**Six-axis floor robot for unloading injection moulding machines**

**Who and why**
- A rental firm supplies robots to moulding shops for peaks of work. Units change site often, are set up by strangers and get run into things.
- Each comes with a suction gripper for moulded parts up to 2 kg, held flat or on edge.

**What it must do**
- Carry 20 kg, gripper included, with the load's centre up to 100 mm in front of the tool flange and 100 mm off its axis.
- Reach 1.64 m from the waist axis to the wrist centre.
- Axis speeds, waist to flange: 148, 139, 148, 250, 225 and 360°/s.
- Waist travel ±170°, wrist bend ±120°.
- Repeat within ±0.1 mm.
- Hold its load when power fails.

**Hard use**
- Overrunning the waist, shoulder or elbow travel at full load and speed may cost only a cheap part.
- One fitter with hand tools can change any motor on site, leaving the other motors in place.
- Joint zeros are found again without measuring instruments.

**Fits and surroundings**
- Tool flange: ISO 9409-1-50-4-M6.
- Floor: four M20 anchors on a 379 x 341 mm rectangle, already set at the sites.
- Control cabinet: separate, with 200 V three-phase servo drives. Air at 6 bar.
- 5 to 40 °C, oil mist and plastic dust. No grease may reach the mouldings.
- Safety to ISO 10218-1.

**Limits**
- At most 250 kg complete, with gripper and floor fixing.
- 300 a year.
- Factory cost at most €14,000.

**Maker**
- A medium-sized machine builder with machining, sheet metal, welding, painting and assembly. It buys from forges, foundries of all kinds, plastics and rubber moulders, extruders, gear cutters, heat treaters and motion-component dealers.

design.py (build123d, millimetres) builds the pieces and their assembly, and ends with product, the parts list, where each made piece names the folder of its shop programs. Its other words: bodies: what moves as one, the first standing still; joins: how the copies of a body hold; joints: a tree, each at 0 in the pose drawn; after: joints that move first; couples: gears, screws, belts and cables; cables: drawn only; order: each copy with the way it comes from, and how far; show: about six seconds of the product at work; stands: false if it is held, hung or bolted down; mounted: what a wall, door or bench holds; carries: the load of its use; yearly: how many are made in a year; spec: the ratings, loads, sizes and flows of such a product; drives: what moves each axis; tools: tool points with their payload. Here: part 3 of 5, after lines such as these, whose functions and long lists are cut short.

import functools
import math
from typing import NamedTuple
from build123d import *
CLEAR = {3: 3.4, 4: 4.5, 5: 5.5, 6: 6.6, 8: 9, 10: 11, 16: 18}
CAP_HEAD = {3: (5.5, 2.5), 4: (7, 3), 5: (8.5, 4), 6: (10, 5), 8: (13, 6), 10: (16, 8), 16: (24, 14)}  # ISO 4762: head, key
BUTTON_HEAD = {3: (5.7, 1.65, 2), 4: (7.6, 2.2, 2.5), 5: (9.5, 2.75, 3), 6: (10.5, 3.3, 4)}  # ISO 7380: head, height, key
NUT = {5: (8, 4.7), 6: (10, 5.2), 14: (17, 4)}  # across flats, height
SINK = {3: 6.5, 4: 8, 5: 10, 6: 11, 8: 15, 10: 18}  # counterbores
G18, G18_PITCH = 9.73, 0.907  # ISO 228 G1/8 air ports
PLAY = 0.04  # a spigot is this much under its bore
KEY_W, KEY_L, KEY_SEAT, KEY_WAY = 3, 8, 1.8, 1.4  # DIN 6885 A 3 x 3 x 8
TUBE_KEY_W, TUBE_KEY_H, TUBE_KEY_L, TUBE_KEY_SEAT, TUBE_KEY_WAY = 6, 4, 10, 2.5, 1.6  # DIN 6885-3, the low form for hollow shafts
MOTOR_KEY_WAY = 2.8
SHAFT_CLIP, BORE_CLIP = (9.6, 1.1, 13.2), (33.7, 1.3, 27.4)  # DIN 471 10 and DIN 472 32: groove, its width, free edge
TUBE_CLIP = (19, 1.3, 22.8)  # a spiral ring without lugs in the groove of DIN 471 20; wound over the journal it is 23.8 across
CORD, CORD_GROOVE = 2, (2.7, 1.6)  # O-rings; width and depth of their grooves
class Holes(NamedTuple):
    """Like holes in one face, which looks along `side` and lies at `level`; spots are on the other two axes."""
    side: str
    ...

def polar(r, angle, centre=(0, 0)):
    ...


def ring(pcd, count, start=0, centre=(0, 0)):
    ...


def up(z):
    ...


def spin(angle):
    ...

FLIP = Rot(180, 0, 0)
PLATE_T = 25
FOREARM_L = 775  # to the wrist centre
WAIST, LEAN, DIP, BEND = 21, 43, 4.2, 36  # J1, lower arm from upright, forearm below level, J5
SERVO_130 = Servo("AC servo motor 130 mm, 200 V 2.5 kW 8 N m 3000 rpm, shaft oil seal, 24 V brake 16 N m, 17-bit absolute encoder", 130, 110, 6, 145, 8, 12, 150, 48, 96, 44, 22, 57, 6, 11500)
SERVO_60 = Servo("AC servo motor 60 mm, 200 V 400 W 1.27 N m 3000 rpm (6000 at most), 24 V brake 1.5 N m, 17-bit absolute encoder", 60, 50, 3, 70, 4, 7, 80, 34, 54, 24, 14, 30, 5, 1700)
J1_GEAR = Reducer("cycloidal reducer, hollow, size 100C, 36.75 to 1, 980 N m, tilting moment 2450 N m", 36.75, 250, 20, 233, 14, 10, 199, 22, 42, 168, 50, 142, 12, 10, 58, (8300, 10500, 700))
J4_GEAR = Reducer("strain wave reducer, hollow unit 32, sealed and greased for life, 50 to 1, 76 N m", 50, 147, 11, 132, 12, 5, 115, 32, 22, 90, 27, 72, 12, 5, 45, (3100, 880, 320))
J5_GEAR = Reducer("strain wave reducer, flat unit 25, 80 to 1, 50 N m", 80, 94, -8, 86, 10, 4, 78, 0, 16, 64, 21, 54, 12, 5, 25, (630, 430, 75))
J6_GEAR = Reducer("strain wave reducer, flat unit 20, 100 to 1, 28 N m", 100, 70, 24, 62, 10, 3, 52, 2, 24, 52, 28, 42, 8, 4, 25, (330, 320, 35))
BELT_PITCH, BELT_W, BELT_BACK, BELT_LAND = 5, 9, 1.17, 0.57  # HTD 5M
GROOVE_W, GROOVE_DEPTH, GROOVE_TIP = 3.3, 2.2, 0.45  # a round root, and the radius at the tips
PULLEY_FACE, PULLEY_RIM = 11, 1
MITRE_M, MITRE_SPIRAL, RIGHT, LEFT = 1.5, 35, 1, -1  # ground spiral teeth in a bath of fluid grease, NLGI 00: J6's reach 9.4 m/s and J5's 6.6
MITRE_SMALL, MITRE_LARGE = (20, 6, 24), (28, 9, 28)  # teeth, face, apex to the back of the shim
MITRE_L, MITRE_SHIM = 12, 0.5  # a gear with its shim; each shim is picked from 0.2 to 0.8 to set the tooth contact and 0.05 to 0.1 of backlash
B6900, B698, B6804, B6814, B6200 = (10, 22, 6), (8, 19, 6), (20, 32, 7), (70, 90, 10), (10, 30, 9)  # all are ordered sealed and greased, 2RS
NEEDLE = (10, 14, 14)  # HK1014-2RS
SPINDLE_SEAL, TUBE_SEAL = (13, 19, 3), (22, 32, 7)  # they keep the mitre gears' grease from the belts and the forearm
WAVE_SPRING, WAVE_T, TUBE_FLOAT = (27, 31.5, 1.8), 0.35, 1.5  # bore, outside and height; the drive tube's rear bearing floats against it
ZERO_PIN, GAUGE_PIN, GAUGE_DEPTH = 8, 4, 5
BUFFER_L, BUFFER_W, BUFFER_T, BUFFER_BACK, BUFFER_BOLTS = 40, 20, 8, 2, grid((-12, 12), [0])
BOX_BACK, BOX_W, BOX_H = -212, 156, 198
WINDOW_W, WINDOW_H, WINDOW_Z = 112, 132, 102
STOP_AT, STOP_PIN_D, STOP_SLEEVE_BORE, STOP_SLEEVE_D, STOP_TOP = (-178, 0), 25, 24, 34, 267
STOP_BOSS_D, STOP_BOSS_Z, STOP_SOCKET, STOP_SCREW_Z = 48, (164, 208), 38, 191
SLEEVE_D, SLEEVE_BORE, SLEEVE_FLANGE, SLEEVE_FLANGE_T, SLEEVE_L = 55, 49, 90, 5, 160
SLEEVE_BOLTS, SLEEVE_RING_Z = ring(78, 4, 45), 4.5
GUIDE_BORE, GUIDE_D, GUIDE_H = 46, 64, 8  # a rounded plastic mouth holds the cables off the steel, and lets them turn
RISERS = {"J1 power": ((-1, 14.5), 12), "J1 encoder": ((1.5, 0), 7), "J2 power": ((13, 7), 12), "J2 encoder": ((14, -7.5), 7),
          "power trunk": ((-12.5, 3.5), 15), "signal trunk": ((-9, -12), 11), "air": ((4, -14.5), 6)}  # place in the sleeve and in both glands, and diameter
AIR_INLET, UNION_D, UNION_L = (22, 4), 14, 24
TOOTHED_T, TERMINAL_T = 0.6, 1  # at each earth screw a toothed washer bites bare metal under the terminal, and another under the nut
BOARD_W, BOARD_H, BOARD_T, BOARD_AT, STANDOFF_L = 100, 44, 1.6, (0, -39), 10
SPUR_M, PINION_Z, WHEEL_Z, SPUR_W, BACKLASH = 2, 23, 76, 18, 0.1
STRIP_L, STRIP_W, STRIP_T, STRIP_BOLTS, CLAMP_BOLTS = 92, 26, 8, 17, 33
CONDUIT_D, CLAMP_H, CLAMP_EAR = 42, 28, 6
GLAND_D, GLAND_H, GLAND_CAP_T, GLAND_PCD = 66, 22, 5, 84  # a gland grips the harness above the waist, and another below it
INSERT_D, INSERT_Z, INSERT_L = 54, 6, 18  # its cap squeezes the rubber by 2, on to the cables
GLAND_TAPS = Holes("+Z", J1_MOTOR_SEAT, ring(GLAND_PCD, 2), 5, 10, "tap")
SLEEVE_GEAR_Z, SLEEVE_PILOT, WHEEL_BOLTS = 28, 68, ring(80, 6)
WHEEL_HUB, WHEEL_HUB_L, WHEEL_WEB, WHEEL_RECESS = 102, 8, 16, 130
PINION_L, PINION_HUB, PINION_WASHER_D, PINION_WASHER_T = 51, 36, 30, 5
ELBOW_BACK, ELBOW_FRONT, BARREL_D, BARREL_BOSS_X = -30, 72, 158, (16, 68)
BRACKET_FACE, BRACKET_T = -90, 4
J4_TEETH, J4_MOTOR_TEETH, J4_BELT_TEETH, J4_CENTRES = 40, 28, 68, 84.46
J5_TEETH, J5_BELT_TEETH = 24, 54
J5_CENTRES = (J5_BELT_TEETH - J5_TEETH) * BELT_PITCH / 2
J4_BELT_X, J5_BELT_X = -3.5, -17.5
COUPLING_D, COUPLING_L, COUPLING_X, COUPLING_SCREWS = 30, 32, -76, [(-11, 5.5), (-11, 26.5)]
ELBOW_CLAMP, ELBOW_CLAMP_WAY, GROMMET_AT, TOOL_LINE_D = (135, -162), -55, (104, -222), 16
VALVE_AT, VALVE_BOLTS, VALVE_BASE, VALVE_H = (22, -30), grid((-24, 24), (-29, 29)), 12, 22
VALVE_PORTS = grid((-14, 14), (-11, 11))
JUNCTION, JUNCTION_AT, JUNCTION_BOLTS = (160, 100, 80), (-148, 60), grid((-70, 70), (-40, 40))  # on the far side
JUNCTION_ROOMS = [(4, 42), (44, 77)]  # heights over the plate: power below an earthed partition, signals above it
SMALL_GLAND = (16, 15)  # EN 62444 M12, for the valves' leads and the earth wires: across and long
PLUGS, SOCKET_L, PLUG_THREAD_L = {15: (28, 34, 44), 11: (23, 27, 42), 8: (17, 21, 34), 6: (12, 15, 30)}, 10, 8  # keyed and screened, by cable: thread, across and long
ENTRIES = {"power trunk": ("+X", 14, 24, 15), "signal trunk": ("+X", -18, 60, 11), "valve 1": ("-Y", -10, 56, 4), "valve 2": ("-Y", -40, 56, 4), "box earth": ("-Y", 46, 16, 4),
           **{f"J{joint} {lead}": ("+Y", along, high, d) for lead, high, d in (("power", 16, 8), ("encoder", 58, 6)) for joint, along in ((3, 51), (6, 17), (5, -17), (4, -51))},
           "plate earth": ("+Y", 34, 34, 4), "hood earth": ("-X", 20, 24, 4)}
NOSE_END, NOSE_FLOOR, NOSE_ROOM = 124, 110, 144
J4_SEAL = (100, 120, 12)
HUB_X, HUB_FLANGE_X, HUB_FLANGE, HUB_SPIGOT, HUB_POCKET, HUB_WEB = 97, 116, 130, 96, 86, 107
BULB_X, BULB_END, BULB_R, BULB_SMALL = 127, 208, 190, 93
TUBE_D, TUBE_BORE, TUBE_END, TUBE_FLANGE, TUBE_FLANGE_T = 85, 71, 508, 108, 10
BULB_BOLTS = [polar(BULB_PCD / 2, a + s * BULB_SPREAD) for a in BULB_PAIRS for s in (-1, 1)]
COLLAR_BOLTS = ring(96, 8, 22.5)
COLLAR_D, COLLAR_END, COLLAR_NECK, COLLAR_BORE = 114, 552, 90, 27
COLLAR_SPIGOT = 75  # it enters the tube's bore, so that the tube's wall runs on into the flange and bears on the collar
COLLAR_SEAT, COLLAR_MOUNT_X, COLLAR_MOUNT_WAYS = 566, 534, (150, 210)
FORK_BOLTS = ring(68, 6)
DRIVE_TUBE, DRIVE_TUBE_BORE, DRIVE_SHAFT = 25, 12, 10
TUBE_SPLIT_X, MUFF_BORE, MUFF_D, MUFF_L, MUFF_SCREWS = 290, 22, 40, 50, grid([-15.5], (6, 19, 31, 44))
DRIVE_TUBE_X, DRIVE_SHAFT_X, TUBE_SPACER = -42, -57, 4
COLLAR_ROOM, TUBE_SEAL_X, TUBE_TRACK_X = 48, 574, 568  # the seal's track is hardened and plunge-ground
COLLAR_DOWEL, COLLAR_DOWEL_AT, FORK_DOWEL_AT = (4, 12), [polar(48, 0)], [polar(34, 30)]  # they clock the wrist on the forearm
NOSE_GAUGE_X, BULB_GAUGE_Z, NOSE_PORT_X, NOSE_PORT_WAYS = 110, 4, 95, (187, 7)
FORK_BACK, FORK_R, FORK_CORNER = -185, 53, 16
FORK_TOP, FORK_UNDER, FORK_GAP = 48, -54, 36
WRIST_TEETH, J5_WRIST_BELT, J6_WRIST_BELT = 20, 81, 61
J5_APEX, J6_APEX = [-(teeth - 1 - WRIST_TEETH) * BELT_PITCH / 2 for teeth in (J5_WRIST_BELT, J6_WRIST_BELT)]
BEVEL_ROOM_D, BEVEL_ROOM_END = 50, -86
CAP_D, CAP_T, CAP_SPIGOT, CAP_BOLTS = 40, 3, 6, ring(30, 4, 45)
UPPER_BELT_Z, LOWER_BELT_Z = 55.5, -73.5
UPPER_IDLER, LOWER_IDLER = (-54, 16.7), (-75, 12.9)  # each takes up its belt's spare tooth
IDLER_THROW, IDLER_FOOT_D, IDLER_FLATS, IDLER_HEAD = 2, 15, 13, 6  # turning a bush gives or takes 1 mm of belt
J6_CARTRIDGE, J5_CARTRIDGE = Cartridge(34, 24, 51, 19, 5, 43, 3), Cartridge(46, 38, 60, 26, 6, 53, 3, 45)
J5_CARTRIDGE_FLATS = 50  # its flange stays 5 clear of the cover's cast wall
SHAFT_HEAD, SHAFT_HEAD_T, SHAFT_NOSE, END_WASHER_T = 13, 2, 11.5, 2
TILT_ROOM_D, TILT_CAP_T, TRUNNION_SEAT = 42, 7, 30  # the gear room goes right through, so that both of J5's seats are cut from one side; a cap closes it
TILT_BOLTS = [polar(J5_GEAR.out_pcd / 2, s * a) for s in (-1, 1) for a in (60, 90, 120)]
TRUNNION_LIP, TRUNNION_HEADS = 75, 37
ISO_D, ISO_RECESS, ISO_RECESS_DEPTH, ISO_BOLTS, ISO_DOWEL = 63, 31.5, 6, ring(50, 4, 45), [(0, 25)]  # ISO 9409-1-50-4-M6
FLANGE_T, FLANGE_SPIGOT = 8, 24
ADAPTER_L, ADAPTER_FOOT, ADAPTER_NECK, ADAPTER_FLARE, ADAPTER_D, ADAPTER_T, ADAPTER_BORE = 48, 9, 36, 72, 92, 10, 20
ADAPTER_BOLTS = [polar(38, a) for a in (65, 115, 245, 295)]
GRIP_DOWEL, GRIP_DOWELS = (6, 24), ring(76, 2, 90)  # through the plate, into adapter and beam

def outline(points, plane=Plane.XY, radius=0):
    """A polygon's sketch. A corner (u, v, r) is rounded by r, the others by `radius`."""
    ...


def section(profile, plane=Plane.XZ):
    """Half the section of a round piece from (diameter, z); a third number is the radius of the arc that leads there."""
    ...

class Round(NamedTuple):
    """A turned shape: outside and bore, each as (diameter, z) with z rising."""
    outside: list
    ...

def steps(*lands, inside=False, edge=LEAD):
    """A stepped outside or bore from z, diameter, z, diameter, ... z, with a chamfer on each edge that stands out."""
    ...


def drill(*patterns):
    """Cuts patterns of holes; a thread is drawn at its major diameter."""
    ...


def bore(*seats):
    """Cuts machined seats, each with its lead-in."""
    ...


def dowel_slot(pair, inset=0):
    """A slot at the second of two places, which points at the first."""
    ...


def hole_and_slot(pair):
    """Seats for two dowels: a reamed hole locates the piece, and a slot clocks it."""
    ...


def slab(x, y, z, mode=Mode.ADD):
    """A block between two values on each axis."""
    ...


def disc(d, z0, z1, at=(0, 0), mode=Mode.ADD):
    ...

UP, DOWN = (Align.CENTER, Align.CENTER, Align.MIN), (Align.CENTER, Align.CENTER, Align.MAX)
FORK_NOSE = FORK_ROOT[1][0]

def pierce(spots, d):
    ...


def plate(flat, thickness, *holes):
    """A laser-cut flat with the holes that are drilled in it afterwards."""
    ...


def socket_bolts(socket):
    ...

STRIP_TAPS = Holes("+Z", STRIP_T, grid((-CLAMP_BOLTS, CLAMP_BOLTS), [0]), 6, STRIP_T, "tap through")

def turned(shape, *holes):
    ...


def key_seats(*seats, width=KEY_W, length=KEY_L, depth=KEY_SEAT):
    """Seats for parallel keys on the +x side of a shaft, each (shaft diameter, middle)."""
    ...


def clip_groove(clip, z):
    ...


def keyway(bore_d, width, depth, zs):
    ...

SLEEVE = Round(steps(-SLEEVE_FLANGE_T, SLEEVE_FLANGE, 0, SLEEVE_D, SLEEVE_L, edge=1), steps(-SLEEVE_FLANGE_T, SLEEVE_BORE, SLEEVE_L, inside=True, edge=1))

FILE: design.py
SLEEVE_GROOVE = (SLEEVE_D - 2 * CORD_GROOVE[1], CORD_GROOVE[0], SLEEVE_D + 1)  # its O-ring keeps J1's grease out of the base
SLEEVE_HOLES = Holes("-Z", -SLEEVE_FLANGE_T, SLEEVE_BOLTS, CLEAR[5], SLEEVE_FLANGE_T)


def make_cable_sleeve():
    with BuildPart() as sleeve:
        SLEEVE.revolve()
        clip_groove(SLEEVE_GROOVE, SLEEVE_RING_Z - CORD_GROOVE[0] / 2)
        drill(SLEEVE_HOLES)
    return sleeve.part


STOP_PIN = Round(steps(-STOP_SOCKET, STOP_PIN_D, STOP_TOP - STOP_BOSS_Z[1], edge=1))


def make_stop_pin():
    return turned(STOP_PIN)


def half_tooth(module, teeth, radius, backlash):
    """Half the angle, in degrees, that a 20 degree involute tooth fills at that radius."""
    pitch_r, involute = module * teeth / 2, lambda a: math.tan(a) - a
    base_r = pitch_r * math.cos(math.radians(20))
    return math.degrees((math.pi * module / 2 - backlash) / 2 / pitch_r + involute(math.radians(20)) - involute(math.acos(min(1, base_r / radius))))


def spur_gaps(teeth, z0, z1):
    """Cuts the gaps of a spur gear, with a tooth on +x."""
    radii = [SPUR_M * (teeth / 2 + h) for h in (-1.25, -0.65, -0.25, 0.2, 0.65, 1.1)]
    flank = [polar(r, half_tooth(SPUR_M, teeth, r, BACKLASH) - 180 / teeth) for r in radii]
    with BuildSketch(Plane.XY.offset(z0)) as gaps:
        with PolarLocations(0, teeth, 180 / teeth):
            Polygon(*flank, *[(x, -y) for x, y in flank[::-1]], align=None)
    extrude(gaps.sketch, z1 - z0, mode=Mode.SUBTRACT)


WHEEL_L = WHEEL_HUB_L + SPUR_W
CENTRE_GEAR = Round(steps(0, WHEEL_HUB, WHEEL_HUB_L, SPUR_M * (WHEEL_Z + 2), WHEEL_L), steps(0, SLEEVE_PILOT, WHEEL_WEB, WHEEL_RECESS, WHEEL_L, inside=True))
WHEEL_HOLES = Holes("+Z", WHEEL_WEB, WHEEL_BOLTS, CLEAR[5], WHEEL_WEB)
PINION = Round(steps(0, SPUR_M * (PINION_Z + 2), SPUR_W + 3, PINION_HUB, PINION_L), steps(0, SERVO_130.shaft + 0.02, PINION_L, inside=True))


def make_centre_gear():
    with BuildPart() as gear:
        CENTRE_GEAR.revolve()
        spur_gaps(WHEEL_Z, WHEEL_HUB_L, WHEEL_L)
        drill(WHEEL_HOLES)
    return gear.part


def make_j1_pinion():
    with BuildPart() as pinion:
        PINION.revolve()
        spur_gaps(PINION_Z, 0, SPUR_W + 3)
        keyway(SERVO_130.shaft, SERVO_130.key, MOTOR_KEY_WAY, (0, PINION_L))
    return pinion.part


J4_FLANGE_X, J4_OUT_X, J4_IN_X = ELBOW_FRONT + J4_GEAR.flange_t, ELBOW_FRONT + J4_GEAR.out_l, ELBOW_FRONT - J4_GEAR.pilot_l - 7.5
NOSE_RING = Round(steps(ELBOW_FRONT + 0.5, BARREL_D, NOSE_END),
                  steps(ELBOW_FRONT + 0.5, J4_GEAR.flange + 1, J4_FLANGE_X, J4_GEAR.pilot + 0.1, NOSE_FLOOR - J4_SEAL[2], J4_SEAL[1], NOSE_FLOOR, NOSE_ROOM, NOSE_END, inside=True))
NOSE_HOLES = Holes("+Z", NOSE_FLOOR, J4_GEAR.case_bolts(), CLEAR[5], NOSE_FLOOR - J4_FLANGE_X)

NOSE_GAUGE = Holes("-X", -BARREL_D / 2, [(0, NOSE_GAUGE_X)], GAUGE_PIN, GAUGE_DEPTH, "ream")
NOSE_PORTS = [Holes("+X", BARREL_D / 2, [(0, NOSE_PORT_X)], 6, 8, "tap", beyond=12, frame=spin(angle)) for angle in NOSE_PORT_WAYS]  # grease for the lip seal, in and out; the reducer is sealed


def make_nose_ring():
    return turned(NOSE_RING, NOSE_HOLES, NOSE_GAUGE, *NOSE_PORTS)


J4_HUB = Round(steps(HUB_X, J4_SEAL[0], HUB_FLANGE_X, HUB_FLANGE, BULB_X, HUB_SPIGOT - 2 * PLAY, BULB_X + 5, edge=0.8),
               steps(HUB_X, J4_GEAR.out_d + PLAY, J4_OUT_X, J4_GEAR.bore + 1, HUB_WEB, HUB_POCKET, BULB_X + 5, inside=True))
HUB_HOLES = Holes("+Z", HUB_WEB, J4_GEAR.out_bolts(), CLEAR[5], HUB_WEB - J4_OUT_X)
HUB_TAPS = Holes("+Z", BULB_X, BULB_BOLTS, 6, BULB_X - HUB_FLANGE_X, "tap through")


def make_j4_hub():
    return turned(J4_HUB, HUB_HOLES, HUB_TAPS)


def pitch_r(teeth):
    return teeth * BELT_PITCH / (2 * math.pi)


def groove_centres(teeth):
    """Centres of an HTD groove's root, on +x, and of the tip above it."""
    tip_r = pitch_r(teeth) - BELT_LAND
    root, orbit, apart = tip_r - GROOVE_DEPTH + GROOVE_W / 2, tip_r - GROOVE_TIP, GROOVE_W / 2 + GROOVE_TIP
    return Vector(root, 0), Vector(polar(orbit, math.degrees(math.acos((root ** 2 + orbit ** 2 - apart ** 2) / (2 * root * orbit)))))


def pulley_grooves(teeth, z0, z1):
    """Cuts a toothed pulley's grooves, one of them on +y."""
    root, tip = groove_centres(teeth)
    flank, crest, air = tip + (root - tip).normalized() * GROOVE_TIP, tip + tip.normalized() * GROOVE_TIP, tip + tip.normalized() * 2
    with BuildSketch() as groove:
        with BuildLine():
            Polyline((air.X, 0), air, crest)
            RadiusArc(crest, flank, GROOVE_TIP)
            mirror(about=Plane.XZ)
            ThreePointArc(flank, root - Vector(GROOVE_W / 2, 0), (flank.X, -flank.Y))
        make_face()
    with BuildSketch(Plane.XY.offset(z0)) as grooves:
        with PolarLocations(0, teeth, 90):
            add(groove.sketch)
    extrude(grooves.sketch, z1 - z0, dir=(0, 0, 1), mode=Mode.SUBTRACT)


J4_IN_D, J4_IN_BOLTS, J4_PULLEY_X = 54, ring(45, 6), (J4_BELT_X - 6, J4_BELT_X + 6)
J4_PULLEY = Round(steps(J4_PULLEY_X[0], round(2 * (pitch_r(J4_TEETH) - BELT_LAND), 2), J4_PULLEY_X[1], 68, J4_PULLEY_X[1] + 2, 57.5, J4_IN_X + 3.5, edge=0.3),
                  steps(J4_PULLEY_X[0], DRIVE_TUBE + 4, J4_IN_X, J4_IN_D + PLAY, J4_IN_X + 3.5, inside=True, edge=0.3))
J4_PULLEY_HOLES = Holes("-Z", J4_PULLEY_X[0], J4_IN_BOLTS, CLEAR[4], J4_IN_X - J4_PULLEY_X[0], sink=SINK[4], sink_depth=27.5)


def make_j4_pulley():
    with BuildPart() as pulley:
        J4_PULLEY.revolve()
        pulley_grooves(J4_TEETH, *J4_PULLEY_X)
        drill(J4_PULLEY_HOLES)
    return pulley.part


FORK_X = FOREARM_L + FORK_BACK
TUBE_BEARING_X = FORK_X - TUBE_SPACER
BORE_CLIP_X = TUBE_BEARING_X + B6804[2]
COLLAR = Round([*steps(TUBE_END - 5, COLLAR_SPIGOT, TUBE_END)[:-2], (COLLAR_SPIGOT, TUBE_END), (TUBE_FLANGE, TUBE_END), (COLLAR_D, TUBE_END + 5), (COLLAR_D, COLLAR_END - 9),
                (COLLAR_D - 14, COLLAR_END, -12), (COLLAR_NECK, COLLAR_END + 3), (COLLAR_NECK, FORK_X), (BEVEL_ROOM_D, FORK_X), *steps(FORK_X, BEVEL_ROOM_D, FORK_X + B6804[2])[2:]],
               steps(TUBE_END - 5, COLLAR_ROOM, TUBE_SEAL_X, TUBE_SEAL[1], TUBE_SEAL_X + TUBE_SEAL[2], COLLAR_BORE, TUBE_BEARING_X, B6804[1], FORK_X + B6804[2], inside=True))
COLLAR_TAPS = Holes("-Z", TUBE_END, COLLAR_BOLTS, 5, 12, "tap")
COLLAR_DOWELS = [Holes(side, level, at, COLLAR_DOWEL[0], COLLAR_DOWEL[1] / 2 + 1, "ream") for side, level, at in (("-Z", TUBE_END, COLLAR_DOWEL_AT), ("+Z", FORK_X, FORK_DOWEL_AT))]
COLLAR_HOLES = Holes("-Z", TUBE_END - 5, FORK_BOLTS, CLEAR[6], FORK_X - TUBE_END + 5, sink=SINK[6], sink_depth=COLLAR_SEAT - TUBE_END + 5)
COLLAR_MOUNTS = [Holes("+X", COLLAR_D / 2, [(0, COLLAR_MOUNT_X)], 6, 10, "tap", frame=spin(angle)) for angle in COLLAR_MOUNT_WAYS]  # for a user's bracket; plugged


def make_wrist_collar():
    with BuildPart() as collar:
        COLLAR.revolve()
        clip_groove(BORE_CLIP, BORE_CLIP_X)
        drill(COLLAR_TAPS, COLLAR_HOLES, *COLLAR_MOUNTS, *COLLAR_DOWELS)
    return collar.part


J5_PINION_X = FOREARM_L + J5_APEX - MITRE_LARGE[2]
TUBE_CLIP_X = J5_PINION_X + MITRE_L + MITRE_SHIM
DRIVE_TUBE_END = TUBE_CLIP_X + 2 + NEEDLE[2]  # the needle bearing lies beyond key and circlip
J5_PULLEY_END = J5_BELT_X + PULLEY_FACE / 2 + PULLEY_RIM
MUFF_SEAT_L = MUFF_L / 2 + 0.5
MUFF_KEY = MUFF_SEAT_L - 1 - TUBE_KEY_L / 2
J5_TUBE = Round(steps(TUBE_SPLIT_X, MUFF_BORE, TUBE_SPLIT_X + MUFF_SEAT_L, DRIVE_TUBE, TUBE_TRACK_X, TUBE_SEAL[0], TUBE_BEARING_X, B6804[0], DRIVE_TUBE_END, edge=0.3),
                steps(TUBE_SPLIT_X, NEEDLE[1], TUBE_SPLIT_X + NEEDLE[2], DRIVE_TUBE_BORE, DRIVE_TUBE_END - NEEDLE[2], NEEDLE[1], DRIVE_TUBE_END, inside=True, edge=0.3))
J5_REAR_TUBE = Round(steps(DRIVE_TUBE_X, B6804[0], J5_PULLEY_END, DRIVE_TUBE, TUBE_SPLIT_X - MUFF_SEAT_L, MUFF_BORE, TUBE_SPLIT_X, edge=0.3),
                     steps(DRIVE_TUBE_X, NEEDLE[1], DRIVE_TUBE_X + NEEDLE[2], DRIVE_TUBE_BORE, TUBE_SPLIT_X, inside=True, edge=0.3))
REAR_TUBE_KEYS = [(B6804[0], J5_BELT_X), (MUFF_BORE, TUBE_SPLIT_X - MUFF_KEY)]
TUBE_KEYS = [(MUFF_BORE, TUBE_SPLIT_X + MUFF_KEY), (B6804[0], J5_PINION_X + MITRE_L / 2)]
TUBE_KEY_SIZE = {"width": TUBE_KEY_W, "length": TUBE_KEY_L, "depth": TUBE_KEY_SEAT}


def make_drive_tube():
    with BuildPart() as tube:
        J5_TUBE.revolve()
        clip_groove(TUBE_CLIP, TUBE_CLIP_X)
        key_seats(*TUBE_KEYS, **TUBE_KEY_SIZE)
    return tube.part


def make_rear_drive_tube():
    with BuildPart() as tube:
        J5_REAR_TUBE.revolve()
        key_seats(*REAR_TUBE_KEYS, **TUBE_KEY_SIZE)
    return tube.part


SHAFT_BEARING_X = FOREARM_L + FORK_NOSE - CAP_SPIGOT - B698[2]
J6_SHAFT = Round(steps(DRIVE_SHAFT_X, DRIVE_SHAFT, SHAFT_BEARING_X, B698[0], SHAFT_BEARING_X + B698[2] - 0.3, edge=0.3))
J6_PINION_X = FOREARM_L + J6_APEX - MITRE_SMALL[2]
SHAFT_KEY, SHAFT_CLIPS = (DRIVE_SHAFT, J6_PINION_X + MITRE_L / 2), (J6_PINION_X - SHAFT_CLIP[1], J6_PINION_X + MITRE_L + MITRE_SHIM)


def end_tap(shape):
    return Holes("+Z", shape.outside[-1][1], [(0, 0)], 4, 10, "tap")


def make_drive_shaft():
    with BuildPart() as shaft:
        J6_SHAFT.revolve()
        for x in SHAFT_CLIPS:
            clip_groove(SHAFT_CLIP, x)
        key_seats(SHAFT_KEY)
        drill(end_tap(J6_SHAFT))
    return shaft.part


def cross_shaft(cartridge):
    """Head, mitre gear, two bearings and a pulley, drawn together by an end screw."""
    return Round(steps(-MITRE_L - SHAFT_HEAD_T, SHAFT_HEAD, -MITRE_L, B6900[0], cartridge.length + SHAFT_NOSE, edge=0.3))


def cross_keys(cartridge):
    return [(B6900[0], -MITRE_L / 2), (B6900[0], cartridge.length + 6)]


def keyed_cross_shaft(cartridge):
    with BuildPart() as shaft:
        cross_shaft(cartridge).revolve()
        key_seats(*cross_keys(cartridge))
        drill(end_tap(cross_shaft(cartridge)))
    return shaft.part


def make_j6_cross_shaft():
    return keyed_cross_shaft(J6_CARTRIDGE)


def make_j5_cross_shaft():
    return keyed_cross_shaft(J5_CARTRIDGE)


SPINDLE_SEAL_END = B6900[2] + 1 + SPINDLE_SEAL[2]


def bearing_pair(z0, z1):
    """Two bearing seats, and the seal's seat behind the one at the gear."""
    return steps(z0, B6900[1], z0 + B6900[2], SPINDLE_SEAL[1], z0 + SPINDLE_SEAL_END, SPINDLE_SEAL[1] - 2, z1 - B6900[2], B6900[1], z1, inside=True, edge=0.3)


def cartridge_shape(c):
    end = c.flange_z + c.flange_t
    return Round(steps(0, c.body, c.flange_z, c.flange, end, *((32, c.length) if c.length > end else ())), bearing_pair(0, c.length))


def cartridge_holes(c):
    return Holes("+Z", c.flange_z + c.flange_t, c.bolts, CLEAR[c.screw], c.flange_t)


def make_j6_cartridge():
    return turned(cartridge_shape(J6_CARTRIDGE), cartridge_holes(J6_CARTRIDGE))


def make_j5_cartridge():
    c = J5_CARTRIDGE
    with BuildPart() as piece:
        cartridge_shape(c).revolve()
        for side in (-1, 1):
            slab((side * J5_CARTRIDGE_FLATS / 2, side * c.flange), (-c.flange, c.flange), (c.flange_z, c.length), Mode.SUBTRACT)
        drill(cartridge_holes(c))
    return piece.part


TRUNNION_LIP_Z = FORK_GAP + 0.5 + B6814[2]
TRUNNION = Round(steps(MITRE_SMALL[2], J6_CARTRIDGE.body, TRUNNION_SEAT, B6814[0], TRUNNION_LIP_Z, TRUNNION_LIP, FORK_TOP, edge=0.3), bearing_pair(MITRE_SMALL[2], FORK_TOP))
TRUNNION_HOLES = Holes("+Z", FORK_TOP, TILT_BOLTS, CLEAR[5], FORK_TOP - TRUNNION_SEAT, sink=SINK[5], sink_depth=FORK_TOP - TRUNNION_HEADS)


def make_trunnion():
    return turned(TRUNNION, TRUNNION_HOLES)


BEARING_CAP = Round(steps(-CAP_SPIGOT, B698[1] - PLAY, 0, CAP_D, CAP_T, edge=0.3))
CAP_ROOM = Holes("-Z", -CAP_SPIGOT, [(0, 0)], 15, CAP_SPIGOT, "blind")
CAP_HOLES = Holes("+Z", CAP_T, CAP_BOLTS, CLEAR[3], CAP_T)


def make_bearing_cap():
    return turned(BEARING_CAP, CAP_ROOM, CAP_HOLES)


IDLER_SPACER, LOWER_IDLER_FOOT = UPPER_BELT_Z - FORK_TOP - B6200[2] / 2, FORK_UNDER - LOWER_BELT_Z - B6200[2] / 2
# The lower bush has its flats between the fork and the roller. The upper one stands on its shank, in a spacer, and has them above the roller.
UPPER_BUSH, LOWER_BUSH = (IDLER_HEAD, B6200[2] + IDLER_SPACER + 0.3), (LOWER_IDLER_FOOT, B6200[2] + 0.3)  # flats, shank


def idler_shape(flats, shank_l):
    return Round(steps(0, IDLER_FOOT_D, flats, B6200[0], flats + shank_l, edge=0.3))


def idler_hole(*lengths):
    """Off centre, so that turning the bush presses the roller on the belt."""
    return Holes("+Z", sum(lengths), [(IDLER_THROW, 0)], 4.2, sum(lengths))


def idler_bush(flats, shank_l):
    with BuildPart() as piece:
        idler_shape(flats, shank_l).revolve()
        for side in (-1, 1):  # flats for a spanner
            slab((-IDLER_FOOT_D, IDLER_FOOT_D), (side * IDLER_FLATS / 2, side * IDLER_FOOT_D), (0, flats), Mode.SUBTRACT)
        drill(idler_hole(flats, shank_l))
    return piece.part


def make_upper_idler_bush():
    return idler_bush(*UPPER_BUSH)


def make_lower_idler_bush():
    return idler_bush(*LOWER_BUSH)


TOOL_FLANGE = Round(steps(-FLANGE_T - 2, FLANGE_SPIGOT, -FLANGE_T, ISO_D, 0))  # ISO 9409-1-50-4-M6
FLANGE_RECESS = Holes("+Z", 0, [(0, 0)], ISO_RECESS, ISO_RECESS_DEPTH)
FLANGE_HOLES = [Holes("+Z", 0, ring(J6_GEAR.out_pcd, J6_GEAR.out_count, 22.5), CLEAR[4], FLANGE_T, sink=SINK[4], sink_depth=4.5),
                Holes("+Z", 0, ISO_BOLTS, 6, FLANGE_T, "tap through"), Holes("+Z", 0, ISO_DOWEL, 6, FLANGE_T, "ream through")]
FLANGE_GAUGE = Holes("+X", ISO_D / 2, [(0, -FLANGE_T / 2)], GAUGE_PIN, GAUGE_DEPTH, "ream")


def make_tool_flange():
    with BuildPart() as flange:
        TOOL_FLANGE.revolve()
        bore(FLANGE_RECESS)
        drill(*FLANGE_HOLES, FLANGE_GAUGE)
    return flange.part


ADAPTER_WAIST = ADAPTER_FOOT + 9
ADAPTER = Round([*steps(-4, ISO_RECESS - PLAY, 0, ISO_D, ADAPTER_FOOT)[:-2], (ISO_D, ADAPTER_FOOT), (ADAPTER_NECK, ADAPTER_FOOT), (ADAPTER_NECK, ADAPTER_WAIST),
                 (ADAPTER_FLARE - 12, ADAPTER_L - ADAPTER_T), *steps(ADAPTER_L - ADAPTER_T, ADAPTER_D, ADAPTER_L)], steps(-4, ADAPTER_BORE, ADAPTER_L, inside=True))
ADAPTER_FOOT_HOLES = Holes("+Z", ADAPTER_L, ISO_BOLTS, CLEAR[6], ADAPTER_L, sink=SINK[6], sink_depth=ADAPTER_L - ADAPTER_FOOT)
ADAPTER_TAPS = Holes("+Z", ADAPTER_L, ADAPTER_BOLTS, 6, ADAPTER_T, "tap through")
ADAPTER_GRIP_DOWELS = Holes("+Z", ADAPTER_L, GRIP_DOWELS, GRIP_DOWEL[0], ADAPTER_T, "ream through")
ADAPTER_DOWEL = Holes("-Z", 0, [(0, 0), *ISO_DOWEL], 6, 6, "blind")  # the spigot locates, and the flange's dowel clocks it in a slot


def make_tool_adapter():
    with BuildPart() as adapter:
        ADAPTER.revolve()
        drill(ADAPTER_FOOT_HOLES, ADAPTER_TAPS)
        extrude(dowel_slot(ADAPTER_DOWEL), ADAPTER_DOWEL.depth, dir=(0, 0, 1), mode=Mode.SUBTRACT)
        hole_and_slot(ADAPTER_GRIP_DOWELS)
    return adapter.part


# ================================================================ bought parts


def socket_key(key, top, depth):
    with BuildSketch(Plane.XY.offset(top)) as hexagon:
        RegularPolygon(key / 2, 6, major_radius=False)
    extrude(hexagon.sketch, -depth, mode=Mode.SUBTRACT)


def shank(d, length):
    return [(0.85 * d, -length), (d, 0.075 * d - length)]


@functools.cache
def cap_screw(d, length):
    head, key = CAP_HEAD[d]
    with BuildPart() as screw:
        Round([*shank(d, length), (d, 0), (head, 0), (head, 0.9 * d), (head - 0.2 * d, d)]).revolve()
        socket_key(key, d, 0.55 * d)
    return screw.part


@functools.cache
def button_screw(d, length):
    head, high, key = BUTTON_HEAD[d]
    with BuildPart() as screw:
        Round([*shank(d, length), (d, 0), (head, 0), (head, 0.15 * high), (0.9 * head, 0.4 * high), (0.5 * head, high)]).revolve()
        socket_key(key, high, 0.6 * high)
    return screw.part


@functools.cache
def sunk_screw(d, length):
    with BuildPart() as screw:
        Round([*shank(d, length), (d, -0.62 * d), (2.24 * d, 0)]).revolve()
        socket_key(BUTTON_HEAD[d][2], 0, 0.4 * d)
    return screw.part


@functools.cache
def set_screw(d, length):
    with BuildPart() as screw:
        Round([*shank(d, length), (d, 0)]).revolve()
        socket_key(d / 2, 0, 0.4 * length)
    return screw.part


@functools.cache
def screw_plug(d, length):
    with BuildPart() as plug:
        Round([*shank(d, length), (d, 0), (d + 5, 0), (d + 5, 2.5), (d + 4, 3)]).revolve()
        socket_key(4, 3, 3.5)
    return plug.part


@functools.cache
def bush(inside, outside, length):
    with BuildPart() as piece:
        disc(outside, 0, length)
        disc(inside, 0, length, mode=Mode.SUBTRACT)
    return piece.part


def dowel(d, length):
    return turned(Round(steps(0, d, length)))


def circlip(size):
    groove, width, edge = size
    with BuildPart() as clip:
        add(bush(*sorted((groove, edge)), width - 0.1))
        slab((0, groove), (-groove / 15, groove / 15), (0, width), Mode.SUBTRACT)
    return clip.part


def parallel_key(width, height, length):
    with BuildPart() as key:
        with BuildSketch(Plane.YZ):
            SlotOverall(length, width, rotation=90)
        extrude(amount=height)
    return key.part


def make_wave_spring():
    inside, outside, high = WAVE_SPRING
    with BuildPart() as spring:
        for angle in range(0, 346, 15):
            with BuildSketch(Plane.XZ.rotated((0, 0, angle))):
                with Locations(((inside + outside) / 4, high / 2 - (high - WAVE_T) / 2 * math.cos(math.radians(3 * angle)))):
                    Rectangle((outside - inside) / 2, WAVE_T)
        loft(ruled=True)
    return spring.part


def bearing_split(size):
    return size[0] + 0.32 * (size[1] - size[0])


def inner_ring(size):
    return bush(size[0], bearing_split(size), size[2])


@functools.cache
def outer_ring(size):
    return turned(Round(steps(0, size[1], size[2], edge=0.3), [(bearing_split(size) + 0.1, z) for z in (0, size[2])]))


def thin_bearing(size):
    """Inner ring with its row of balls, and the outer ring that they hold."""
    with BuildPart() as inner:
        add(inner_ring(size))
        with Locations((0, 0, size[2] / 2)):
            Torus((size[0] + size[1]) / 4, (size[1] - size[0]) / 8)
    with BuildPart() as outer:
        add(outer_ring(size))
        with Locations((0, 0, size[2] / 2)):
            Torus((size[0] + size[1]) / 4, (size[1] - size[0]) / 8 + 0.05, mode=Mode.SUBTRACT)
    return inner.part, outer.part


def o_ring(inside):
    with BuildPart() as seal:
        Torus((inside + CORD) / 2, CORD / 2)
    return seal.part


def lip_seal(size):
    shaft, outer, width = size
    room = outer - shaft
    with BuildPart() as seal:
        revolve(section([(shaft + 0.2 * room, 0), (outer - 0.6, 0), (outer, 0.8), (outer, width), (outer - 0.25 * room, width), (outer - 0.25 * room, 0.3 * width),
                         (shaft + 0.35 * room, 0.3 * width), (shaft + 0.35 * room, 0.9 * width), (shaft + 0.2 * room, 0.9 * width), (shaft, 0.7 * width)]), Axis.Z)
    return seal.part


def buffer_holes(thickness):
    return Holes("+Z", thickness, BUFFER_BOLTS, CLEAR[4], thickness, sink=SINK[4], sink_depth=thickness - BUFFER_BACK)


@functools.cache
def stop_buffer(thickness):
    with BuildPart() as pad:
        with BuildSketch():
            RectangleRounded(BUFFER_L, BUFFER_W, 2)
        extrude(amount=thickness)
        drill(buffer_holes(thickness))
    return pad.part


def make_pinion_washer():
    return turned(Round(steps(0, PINION_WASHER_D, PINION_WASHER_T)), Holes("+Z", PINION_WASHER_T, [(0, 0)], CLEAR[6], PINION_WASHER_T, sink=13.5))


def make_sealing_cap():
    return turned(Round(steps(0, TILT_ROOM_D, TILT_CAP_T)), Holes("+Z", TILT_CAP_T, [(0, 0)], TILT_ROOM_D - 4, TILT_CAP_T - 1.5))


# Servo motors: the flange's face is z = 0, the shaft points to +z and the plugs stand on +x.


def servo_plugs(s):
    """Height over the axis and z of the power plug's top and of the encoder plug's."""
    return (s.frame / 2 + 22, -s.stator_l - s.brake_l / 2), (s.cap_d / 2 + 12, -s.stator_l - s.brake_l - s.cap_l / 2)


def servo_case(s, z0, z1):
    """A length of the case, with a flute over each screw."""
    with BuildSketch(Plane.XY.offset(z0)) as case:
        Rectangle(s.frame - 2, s.frame - 2)
        chamfer(case.vertices(), 0.2 * s.frame)
        pierce(s.bolts(), SINK[s.screw] + 1)
    extrude(case.sketch, z1 - z0)


def servo_holes(s):
    return Holes("+Z", 0, s.bolts(), CLEAR[s.screw], s.flange_t)


@functools.cache
def servo_stator(s):
    with BuildPart() as stator:
        with BuildSketch():
            RectangleRounded(s.frame, s.frame, 0.08 * s.frame)
        extrude(amount=-s.flange_t)
        servo_case(s, -s.stator_l, -s.flange_t)
        Round(steps(-1, s.pilot, s.pilot_l)).revolve()
        disc(s.shaft + 3.05, -s.stator_l, s.pilot_l, mode=Mode.SUBTRACT)
        disc(0.5 * s.frame + 1, 9.9 - s.stator_l, -s.flange_t - 5.9, mode=Mode.SUBTRACT)
        drill(servo_holes(s))
    return stator.part


@functools.cache
def servo_brake(s):
    (high, at), back = servo_plugs(s)[0], -s.stator_l - s.brake_l
    with BuildPart() as brake:
        servo_case(s, back, -s.stator_l)
        slab((0, high), (-0.09 * s.frame, 0.09 * s.frame), (at - 0.3 * s.brake_l, at + 0.3 * s.brake_l))
        disc(s.shaft + 4, back, -s.stator_l, mode=Mode.SUBTRACT)
        disc(0.7 * s.frame + 1, -s.stator_l - 10.3, -s.stator_l - 5.7, mode=Mode.SUBTRACT)
    return brake.part


@functools.cache
def servo_encoder(s):
    (high, at), front = servo_plugs(s)[1], -s.stator_l - s.brake_l
    with BuildPart() as encoder:
        disc(s.cap_d, front - s.cap_l, front)
        fillet(encoder.edges().sort_by(Axis.Z)[0], 0.07 * s.cap_d)
        slab((0, high), (-0.08 * s.frame, 0.08 * s.frame), (at - 0.3 * s.cap_l, at + 0.3 * s.cap_l))
        disc(s.cap_d - 8, front - 14, front, mode=Mode.SUBTRACT)
    return encoder.part


def servo_end_tap(s):
    return Holes("+Z", s.shaft_l, [(0, 0)], 6, 19, "tap through")


@functools.cache
def servo_rotor(s):
    code = -s.stator_l - s.brake_l - 10
    with BuildPart() as rotor:
        Round(steps(code, s.shaft + 3, s.pilot_l + 0.5, s.shaft, s.shaft_l)).revolve()
        disc(0.5 * s.frame, 10 - s.stator_l, -s.flange_t - 6)  # magnets
        disc(0.7 * s.frame, -s.stator_l - 10, -s.stator_l - 6)  # brake disc
        disc(s.cap_d - 14, code, code + 2)  # code disc
        slab((0, s.shaft / 2 + 2), (-s.key / 2, s.key / 2), (s.shaft_l - 18, s.shaft_l - 2))
        drill(servo_end_tap(s))
    return rotor.part


def case_holes(r):
    holes = Holes("+Z", max(r.flange_t, 0), r.case_bolts(), CLEAR[r.screw], abs(r.flange_t))
    return holes._replace(sink=6, sink_depth=3.5) if r is J6_GEAR else holes


def reducer_shell(r):
    Round(steps(min(-r.pilot_l, r.flange_t), r.pilot, r.nose_l)).revolve()
    disc(r.flange, *sorted((0, r.flange_t)))
    drill(case_holes(r))


def cycloid_case(r):
    with BuildPart() as case:
        reducer_shell(r)
        disc(r.out_d + 0.1, -r.pilot_l, r.nose_l, mode=Mode.SUBTRACT)
        disc(r.out_d + 12.1, 11.95 - r.pilot_l, r.nose_l - 9.95, mode=Mode.SUBTRACT)  # between the main bearings
        if r is J1_GEAR:  # lid with the input's bearing
            add(Pos(0, 0, -r.pilot_l) * bush(90.1, r.out_d + 1, 3))
        add(Pos(0, 0, RING_Z - CORD_GROOVE[0] / 2) * bush(r.pilot - 2 * CORD_GROOVE[1], r.pilot + 1, CORD_GROOVE[0]), mode=Mode.SUBTRACT)
    return case.part


def cycloid_carrier(r):
    with BuildPart() as carrier:
        Round(steps(-r.pilot_l, r.out_d, r.out_l)).revolve()
        disc(r.out_d + 12, 12 - r.pilot_l, r.nose_l - 10)
        disc(r.bore, -r.pilot_l, r.out_l, mode=Mode.SUBTRACT)
        if r is J1_GEAR:
            disc(SLEEVE_PILOT + 0.1, -r.pilot_l, 24.1, mode=Mode.SUBTRACT)
            disc(r.pilot, -r.pilot_l, 11.05 - SLEEVE_GEAR_Z, mode=Mode.SUBTRACT)
        drill(r.out_threads)
    return carrier.part


RING_Z = -6
SLEEVE_THREADS = Holes("-Z", -SLEEVE_GEAR_Z, WHEEL_BOLTS, 5, 11, "tap through")


def make_j1_input_sleeve():
    return turned(Round(steps(-SLEEVE_GEAR_Z - 6, SLEEVE_PILOT - 0.02, -SLEEVE_GEAR_Z, 90, 3.05 - J1_GEAR.pilot_l, 100, 11 - SLEEVE_GEAR_Z, SLEEVE_PILOT, 24), [(J1_GEAR.bore, -SLEEVE_GEAR_Z - 6), (J1_GEAR.bore, 24)]), SLEEVE_THREADS)


INPUT_STEM = 37


def input_gear(r, s):
    """Sits on the motor's shaft, in the motor's own coordinates."""
    end = s.shaft_l + INPUT_STEM
    with BuildPart() as gear:
        Round(steps(s.pilot_l + 0.5, r.bore - 2, s.shaft_l + 8, 20, end - 12, r.bore - 8, end),
              [(s.shaft + 0.02, s.pilot_l + 0.5), (s.shaft + 0.02, s.shaft_l + 0.5), (CLEAR[6], s.shaft_l + 0.5), (CLEAR[6], end)]).revolve()
        keyway(s.shaft, s.key, MOTOR_KEY_WAY, (0, s.shaft_l + 0.5))
    return gear.part


def wave_case(r):
    with BuildPart() as case:
        reducer_shell(r)
        disc(r.bore, -40, 2, mode=Mode.SUBTRACT)
        disc(r.out_d + 0.1, 2, r.nose_l, mode=Mode.SUBTRACT)
    return case.part


def wave_output(r):
    with BuildPart() as output:
        Round(steps(2.05, r.out_d, r.out_l)).revolve()
        disc(r.bore + (r is J6_GEAR), 0, r.out_l if r is J4_GEAR else r.out_l - 12, mode=Mode.SUBTRACT)
        if r is J6_GEAR:
            disc(FLANGE_SPIGOT + PLAY, r.out_l - 2.5, r.out_l, mode=Mode.SUBTRACT)
        drill(r.out_threads)
    return output.part


J4_IN_THREADS = Holes("-Z", J4_IN_X - ELBOW_FRONT, J4_IN_BOLTS, 4, 7, "tap through")


def make_j4_wave_generator():
    back, front = J4_IN_X - ELBOW_FRONT, J4_GEAR.out_l - 1
    return turned(Round(steps(back, J4_IN_D, -J4_GEAR.pilot_l - 0.1, J4_GEAR.bore - 0.1, front), [(36, back), (36, front)]), J4_IN_THREADS)


J5_SHOULDER = LOWER_BELT_Z + PULLEY_FACE / 2 + PULLEY_RIM + 1 - FORK_UNDER
J5_IN_KEY = (B6900[0], J5_SHOULDER - 6)
J5_IN_THREAD = Holes("-Z", J5_SHOULDER - SHAFT_NOSE, [(0, 0)], 4, 10, "tap through")


def make_j5_wave_generator():
    with BuildPart() as shaft:
        Round(steps(J5_SHOULDER - SHAFT_NOSE, B6900[0], J5_SHOULDER, 14, J5_GEAR.flange_t, J5_GEAR.bore - 0.1, 8.9, edge=0.3)).revolve()
        key_seats(J5_IN_KEY)
        drill(J5_IN_THREAD)
    return shaft.part


def make_j6_wave_generator():
    with BuildPart() as hub:
        Round(steps(0, 14, 1, J6_GEAR.bore - 0.1, MITRE_L, edge=0.3), [(B6900[0] + 0.02, 0), (B6900[0] + 0.02, MITRE_L)]).revolve()
        keyway(B6900[0], KEY_W, KEY_WAY, (0, MITRE_L))
    return hub.part


@functools.cache
def mitre_gear(size, bore_d, hand, gap_first=False, key=(KEY_W, KEY_WAY)):
    """The cones' apex is the origin and the hub points to +z; at the heel a tooth, or a gap, lies over the keyway on +x."""
    teeth, width, back = size
    r, up = MITRE_M * teeth / 2, Vector(1, 0, -1).normalized()
    cone, heel = r * math.sqrt(2), Vector(r, 0, r)
    toe, hub, end = 1 - width / cone, bore_d / 2 + 5, back - MITRE_SHIM
    rim = [(heel - up * 1.6 * MITRE_M) * toe, (heel + up * MITRE_M) * toe, heel + up * MITRE_M, heel - up * 2 * MITRE_M]
    blank = [(bore_d / 2, back - MITRE_L), (rim[0].X, back - MITRE_L), *[(p.X, p.Z) for p in rim[1:]], (hub, rim[3].Z), (hub, end - 1), (hub - 3.2, end - 1), (hub - 3.2, end), (bore_d / 2, end)]
    virtual = teeth * math.sqrt(2)
    flank = [polar(q, 180 / virtual - half_tooth(MITRE_M, virtual, q, 0.12)) for q in (cone + MITRE_M * h for h in (-1.25, -0.7, -0.1, 0.5, 1.2))]
    corners = [heel + up * (h - cone) + Vector(0, side * t, 0) for side, points in ((1, flank), (-1, flank[::-1])) for h, t in points]
    twist = hand * math.degrees(math.tan(math.radians(MITRE_SPIRAL)) * math.sqrt(2))
    gap = Solid.make_loft([Wire.make_polygon([p.rotate(Axis.Z, twist * math.log(f)) * f for p in corners]) for f in (0.6, 0.75, 0.9, 1.05)])
    with BuildPart() as gear:
        revolve(outline(blank, Plane.XZ), Axis.Z)
        with PolarLocations(0, teeth, 0 if gap_first else 180 / teeth):
            add(gap, mode=Mode.SUBTRACT)
        keyway(bore_d, *key, (0, back))
    return gear.part


def pulley_body(teeth, flanges):
    """Teeth about z = 0, with a flange on the sides named: -1 below, 1 above."""
    half = PULLEY_FACE / 2
    disc(2 * (pitch_r(teeth) - BELT_LAND), -half - PULLEY_RIM, half + PULLEY_RIM)
    pulley_grooves(teeth, -half - PULLEY_RIM, half + PULLEY_RIM)
    for side in flanges:
        disc(2 * pitch_r(teeth) + 4, *sorted((side * half, side * (half + PULLEY_RIM))))


WRIST_PULLEY_FOOT = PULLEY_FACE / 2 + PULLEY_RIM + 1


def wrist_pulley(*flanges):
    """Each wrist belt is hooked over a pulley with two flanges, then pushed on to one with none."""
    with BuildPart() as pulley:
        pulley_body(WRIST_TEETH, flanges)
        disc(13.6, -WRIST_PULLEY_FOOT, 0)
        disc(B6900[0] + 0.02, -10, 10, mode=Mode.SUBTRACT)
        disc(14, MITRE_L - WRIST_PULLEY_FOOT, 10, mode=Mode.SUBTRACT)
        keyway(B6900[0], KEY_W, KEY_WAY, (-10, 10))
    return pulley.part


def hub_screw(bore_d, hub_l):
    return Holes("+Y", bore_d / 2 + 5, [(0, 4 - hub_l)], 4, 5.5, "tap through")


def hub_pulley(teeth, bore_d, hub_l, key, key_way, flange=-1):
    """With a hub that ends at z = -hub_l, a keyway and a set screw. A belt's two pulleys have one flange each, on opposite sides, so they slide into it."""
    with BuildPart() as pulley:
        pulley_body(teeth, [flange])
        disc(bore_d + 10, 1 - hub_l, 0)
        disc(bore_d + 3.6, -hub_l, 0)
        disc(bore_d + 0.02, -hub_l, 10, mode=Mode.SUBTRACT)
        keyway(bore_d, key, key_way, (-hub_l, 10))
        drill(hub_screw(bore_d, hub_l))
    return pulley.part


def belt_legs(wheels):
    """A belt runs clockwise round wheels (x, y, pitch radius); a roller on its back has a negative radius.

    Each leg is a span's heading and length, the wheel that it leads to."""
    nexts, spans = [*wheels[1:], wheels[0]], []
    for (x0, y0, r0), (x1, y1, r1) in zip(wheels, nexts):
        apart = math.hypot(x1 - x0, y1 - y0)
        lean = math.asin((r0 - r1) / apart)
        spans.append((math.atan2(y1 - y0, x1 - x0) - lean, apart * math.cos(lean)))
    return [(heading, run, wheel, abs(wheel[2]) * (math.copysign(1, wheel[2]) * (heading - after) % math.tau))
            for (heading, run), (after, _), wheel in zip(spans, [*spans[1:], spans[0]], nexts)]


def belt(wheels, count):
    """An endless toothed belt; a tooth sits where it leaves the first wheel."""
    legs = belt_legs(wheels)

    def at(s, h):
        s %= sum(run + wrap for _, run, _, wrap in legs)
        for heading, run, (x, y, r), wrap in legs:
            if s < run + wrap + 1e-6:
                return Vector(polar(r + h, math.degrees(heading - max(s - run, 0) / r) + 90, (x, y))) + Vector(polar(min(s - run, 0), math.degrees(heading)))
            s -= run + wrap

    tooth, start = [(-1.5, 0), (-1.4, 1.1), (-0.6, 1.95), (0.6, 1.95), (1.4, 1.1), (1.5, 0)], 0
    with BuildPart() as piece:
        with BuildSketch():
            with BuildLine():
                for _, run, _, wrap in legs:
                    Line(at(start, BELT_BACK), at(start + run, BELT_BACK))
                    ThreePointArc(*[at(start + run + wrap * k / 2, BELT_BACK) for k in range(3)])
                    start += run + wrap
            make_face()
            Polygon(*[tuple(at(k * BELT_PITCH + u, -BELT_LAND - h))[:2] for k in range(count) for u, h in tooth][::-1], align=None, mode=Mode.SUBTRACT)
        extrude(amount=BELT_W / 2, both=True)
    return piece.part


J4_WHEELS = [(0, 0, pitch_r(J4_TEETH)), (J4_CENTRES, 0, pitch_r(J4_MOTOR_TEETH))]
J5_WHEELS = [(x, 0, pitch_r(J5_TEETH)) for x in (0, J5_CENTRES)]
UPPER_WHEELS, LOWER_WHEELS = [[(0, 0, pitch_r(WRIST_TEETH)), (apex, 0, pitch_r(WRIST_TEETH)), (*idler, -B6200[1] / 2 - BELT_BACK)]
                              for apex, idler in ((J6_APEX, UPPER_IDLER), (J5_APEX, LOWER_IDLER))]
COUPLING_HOLES = Holes("-Y", -COUPLING_D / 2, COUPLING_SCREWS, CLEAR[3], COUPLING_D / 2, sink=6, sink_depth=11)

COUPLING_THREADS = Holes("-Y", 0.5, COUPLING_SCREWS, 3, 12, "tap through")


def make_coupling():
    with BuildPart() as coupling:
        Round(steps(0, COUPLING_D, 11, COUPLING_D - 5, 21, COUPLING_D, COUPLING_L), [(SERVO_60.shaft, 0), (SERVO_60.shaft, 18.5), (DRIVE_SHAFT, 18.5), (DRIVE_SHAFT, COUPLING_L)]).revolve()
        keyway(SERVO_60.shaft, SERVO_60.key, 2.3, (0, 18.5))
        for zs in ((0, 11), (21, COUPLING_L)):
            slab((-COUPLING_D, 0), (-0.5, 0.5), zs, Mode.SUBTRACT)
        drill(COUPLING_HOLES, COUPLING_THREADS)
    return coupling.part


MUFF_HOLES = Holes("-Y", -MUFF_D / 2, MUFF_SCREWS, CLEAR[4], MUFF_D / 2, sink=7.5, sink_depth=15)
MUFF_THREADS = Holes("-Y", 0.5, MUFF_SCREWS, 4, 15, "tap through")


def make_tube_coupling():
    with BuildPart() as coupling:
        Round(steps(0, MUFF_D, MUFF_L), steps(0, MUFF_BORE, MUFF_L, inside=True)).revolve()
        keyway(MUFF_BORE, TUBE_KEY_W, TUBE_KEY_WAY, (0, MUFF_L))
        slab((-MUFF_D, 0), (-0.5, 0.5), (0, MUFF_L), Mode.SUBTRACT)
        drill(MUFF_HOLES, MUFF_THREADS)
    return coupling.part


CLAMP_HOLES = Holes("+Z", CLAMP_H + CLAMP_EAR, STRIP_TAPS.spots, CLEAR[6], CLAMP_H + CLAMP_EAR)


def conduit_clamp(cap):
    """The foot stands on z = 0 and the cap lies on it; the conduit runs along y."""
    with BuildPart() as half:
        if cap:
            slab((-STRIP_L / 2 + 4, STRIP_L / 2 - 4), (-STRIP_W / 2, STRIP_W / 2), (CLAMP_H, CLAMP_H + CLAMP_EAR))
        else:
            slab((-STRIP_L / 2 + 4, STRIP_L / 2 - 4), (-STRIP_W / 2, STRIP_W / 2), (0, CLAMP_H))
        with Locations(Pos(0, 0, CLAMP_H) * Rot(90, 0, 0)):
            if cap:
                Cylinder(CONDUIT_D / 2 + 5.5, STRIP_W, arc_size=180, align=(Align.CENTER, Align.MIN, Align.CENTER))
            Cylinder(CONDUIT_D / 2, STRIP_W, mode=Mode.SUBTRACT)
        drill(CLAMP_HOLES)
    return half.part


def gland_flat():
    with BuildSketch() as flat:
        SlotCenterToCenter(GLAND_PCD, 12)
        Circle(GLAND_D / 2)
        pierce(GLAND_TAPS.spots, CLEAR[5])
        pierce([(0, 0)], GUIDE_BORE)
    return flat.sketch


def make_harness_gland():
    """Holds the insert in a pocket; on the turret its skirt stands over the sleeve's end."""
    return plate(gland_flat(), GLAND_H, Holes("+Z", GLAND_H, [(0, 0)], INSERT_D, GLAND_H - INSERT_Z, sink=INSERT_D + 2), Holes("-Z", 0, [(0, 0)], SLEEVE_D + 5, 3))


def make_gland_cap():
    return plate(gland_flat(), GLAND_CAP_T)


def make_gland_insert():
    with BuildPart() as insert:
        with BuildSketch():
            Circle(INSERT_D / 2)
            for spot, d in RISERS.values():
                pierce([spot], d)
        extrude(amount=INSERT_L)
    return insert.part


def make_sleeve_guide():
    with BuildPart() as guide:
        rim, mouth, seat = GUIDE_D / 2, GUIDE_BORE / 2, SLEEVE_BORE / 2
        revolve(outline([(mouth, -GUIDE_H, 7), (rim, -GUIDE_H, 1), (rim, 0), (seat, 0), (seat, 12), (mouth, 12, 1)], Plane.XZ), Axis.Z)
    return guide.part


def flange_socket(socket):
    _, shell, flange, _ = socket
    with BuildPart() as piece:
        with BuildSketch():
            RectangleRounded(flange, flange, 4)
            pierce(socket_bolts(((0, 0), *socket[1:])), CLEAR[3])
        extrude(amount=3)
        disc(shell, -16, 24)
        disc(shell - 5, 10, 24, mode=Mode.SUBTRACT)
        slab((-1.5, 1.5), (shell / 2 - 4.5, shell / 2 - 2), (10, 24))  # key
    return piece.part


FITTING_H = 19


@functools.cache
def air_fitting():
    with BuildPart() as fitting:
        Round([*shank(G18, 6), (G18, 0), (11.8, 0), (11.8, FITTING_H - 2.5), (9, FITTING_H - 2.5), (9, FITTING_H - 1), (12, FITTING_H - 1), (12, FITTING_H)],
              [(4.5, -6), (4.5, 2), (6.1, 2), (6.1, FITTING_H)]).revolve()
        with BuildSketch():
            RegularPolygon(6.5, 6, major_radius=False)
            Circle(5, mode=Mode.SUBTRACT)
        extrude(amount=5)
    return fitting.part


def make_bulkhead_union():
    """Takes a tube at each end."""
    with BuildPart() as union:
        Round([(12, -UNION_L), (12, 4 - UNION_L), (UNION_D, 4 - UNION_L), (UNION_D, 0), (12, 0), (12, 11)], [(6.1, -UNION_L), (6.1, -9), (4.5, -9), (4.5, -4), (6.1, -4), (6.1, 11)]).revolve()
        with BuildSketch():
            RegularPolygon(NUT[UNION_D][0] / 2, 6, major_radius=False)
            Circle(5, mode=Mode.SUBTRACT)
        extrude(amount=5)
    return union.part


ELBOW_FITTING = (22, 17)  # to its mouth, and the tube's height


def make_air_elbow():
    with BuildPart() as fitting:
        Round([*shank(G18, 6), (G18, 0), (11, 0), (11, ELBOW_FITTING[1] + 4), (8, ELBOW_FITTING[1] + 6.5)]).revolve()
        with BuildSketch():
            RegularPolygon(6.5, 6, major_radius=False)
        extrude(amount=5)
        with Locations(Plane.YZ.location * Pos(0, ELBOW_FITTING[1])):
            Cylinder(6, ELBOW_FITTING[0], align=UP)
            Cylinder(3.05, ELBOW_FITTING[0], align=UP, mode=Mode.SUBTRACT)
        disc(4.5, -6, ELBOW_FITTING[1], mode=Mode.SUBTRACT)
    return fitting.part


def make_suction_cup():
    with BuildPart() as cup:
        Round([*shank(G18, 7.5), (G18, 0), (15, 0), (15, 12), (36, 19), (22, 26), (40, 35), (40, 36)], [(4, -7.5), (4, 14), (28, 19), (17, 26), (37, 36)]).revolve()
    return cup.part


VALVE_THREADS = Holes("+Z", VALVE_BASE + VALVE_H, VALVE_PORTS, G18, 8, "tap through")


def make_valve_island():
    with BuildPart() as island:
        with BuildSketch():
            RectangleRounded(76, 70, 3)
            pierce(VALVE_BOLTS, CLEAR[4])
        extrude(amount=VALVE_BASE)
        for y in (-11, 11):
            slab((-30, 30), (y - 9, y + 9), (VALVE_BASE, VALVE_BASE + VALVE_H))  # spool
            slab((-66, -30), (y - 10, y + 10), (VALVE_BASE + 2, VALVE_BASE + VALVE_H - 2))  # coil
        drill(VALVE_THREADS)
    return island.part


JUNCTION_THREADS = Holes("-Z", 0, JUNCTION_BOLTS, 4, 8, "tap through")


def entry(name):
    """A socket's or gland's foot on the junction box, looking outward."""
    side, along, high, _ = ENTRIES[name]
    return Holes(side, JUNCTION["XY".index(side[1])] / 2 * (1 if side[0] == "+" else -1), [(along, high)], 0, 0).seats()[0]


def sockets(d):
    """The mouths of the box's sockets for cables of that diameter."""
    return [entry(name) * up(SOCKET_L) for name, size in ENTRIES.items() if size[3] == d]


SOCKET_THREADS = [Holes("+Z", 0, [(0, 0)], thread, SOCKET_L, "tap through", frame=mouth) for d, (thread, *_) in PLUGS.items() for mouth in sockets(d)]


def make_junction_box():
    with BuildPart() as box:
        with BuildSketch():
            RectangleRounded(*JUNCTION[:2], 6)
        extrude(amount=JUNCTION[2])
        for heights in JUNCTION_ROOMS:
            slab((-64, 64), (4 - JUNCTION[1] / 2, JUNCTION[1] / 2 - 4), heights, Mode.SUBTRACT)
        for name, (*_, d) in ENTRIES.items():
            outside, length = (PLUGS[d][1], SOCKET_L) if d in PLUGS else SMALL_GLAND
            with Locations(entry(name)):
                Cylinder(outside / 2, length, align=UP)
        drill(JUNCTION_THREADS, *SOCKET_THREADS)
        with Locations(*[socket.frame * Pos(socket.d / 4, 0, -SOCKET_L) for socket in SOCKET_THREADS]):  # keys
            Box(2, 1.5, 6, align=UP)
    return box.part


@functools.cache
def cable_plug(d):
    thread, outside, length = PLUGS[d]
    with BuildPart() as piece:
        Round([*steps(-PLUG_THREAD_L, thread, 0, outside, 12, outside - 2, length - 8)[:-1], (d + 3, length)]).revolve()
        slab((thread / 4 - 1.2, thread / 4 + 1.2), (-1, 1), (-PLUG_THREAD_L, -3), Mode.SUBTRACT)  # keyway
    return piece.part


def make_grommet():
    return turned(Round([(TOOL_LINE_D + 4, -BRACKET_T - 3), (TOOL_LINE_D + 4, 0), (TOOL_LINE_D + 10, 0), (TOOL_LINE_D + 8, 3)], [(TOOL_LINE_D, -BRACKET_T - 3), (TOOL_LINE_D, 3)]))


@functools.cache
def hex_nut(d):
    with BuildPart() as nut:
        with BuildSketch():
            RegularPolygon(NUT[d][0] / 2, 6, major_radius=False)
            Circle(d / 2, mode=Mode.SUBTRACT)
        extrude(amount=NUT[d][1])
    return nut.part


@functools.cache
def standoff(d, flats, length):
    with BuildPart() as post:
        with BuildSketch():
            RegularPolygon(flats / 2, 6, major_radius=False)
            Circle(d / 2, mode=Mode.SUBTRACT)
        extrude(amount=length)
    return post.part


def make_ring_terminal():
    with BuildPart() as terminal:
        disc(10, 0, TERMINAL_T)
        slab((-18, -3), (-2.5, 2.5), (0, TERMINAL_T))
        slab((-18, -9), (-2.5, 2.5), (0, 5))
        disc(5.3, 0, TERMINAL_T, mode=Mode.SUBTRACT)
    return terminal.part


# ================================================================ where everything stands in the pose

BASE = spin(-WAIST) * up(PLATE_T)
PANEL = BASE * Plane((BOX_BACK, 0, WINDOW_Z), x_dir=(0, -1, 0), z_dir=(-1, 0, 0)).location
BOARD = PANEL * Pos(*BOARD_AT, -STANDOFF_L) * FLIP
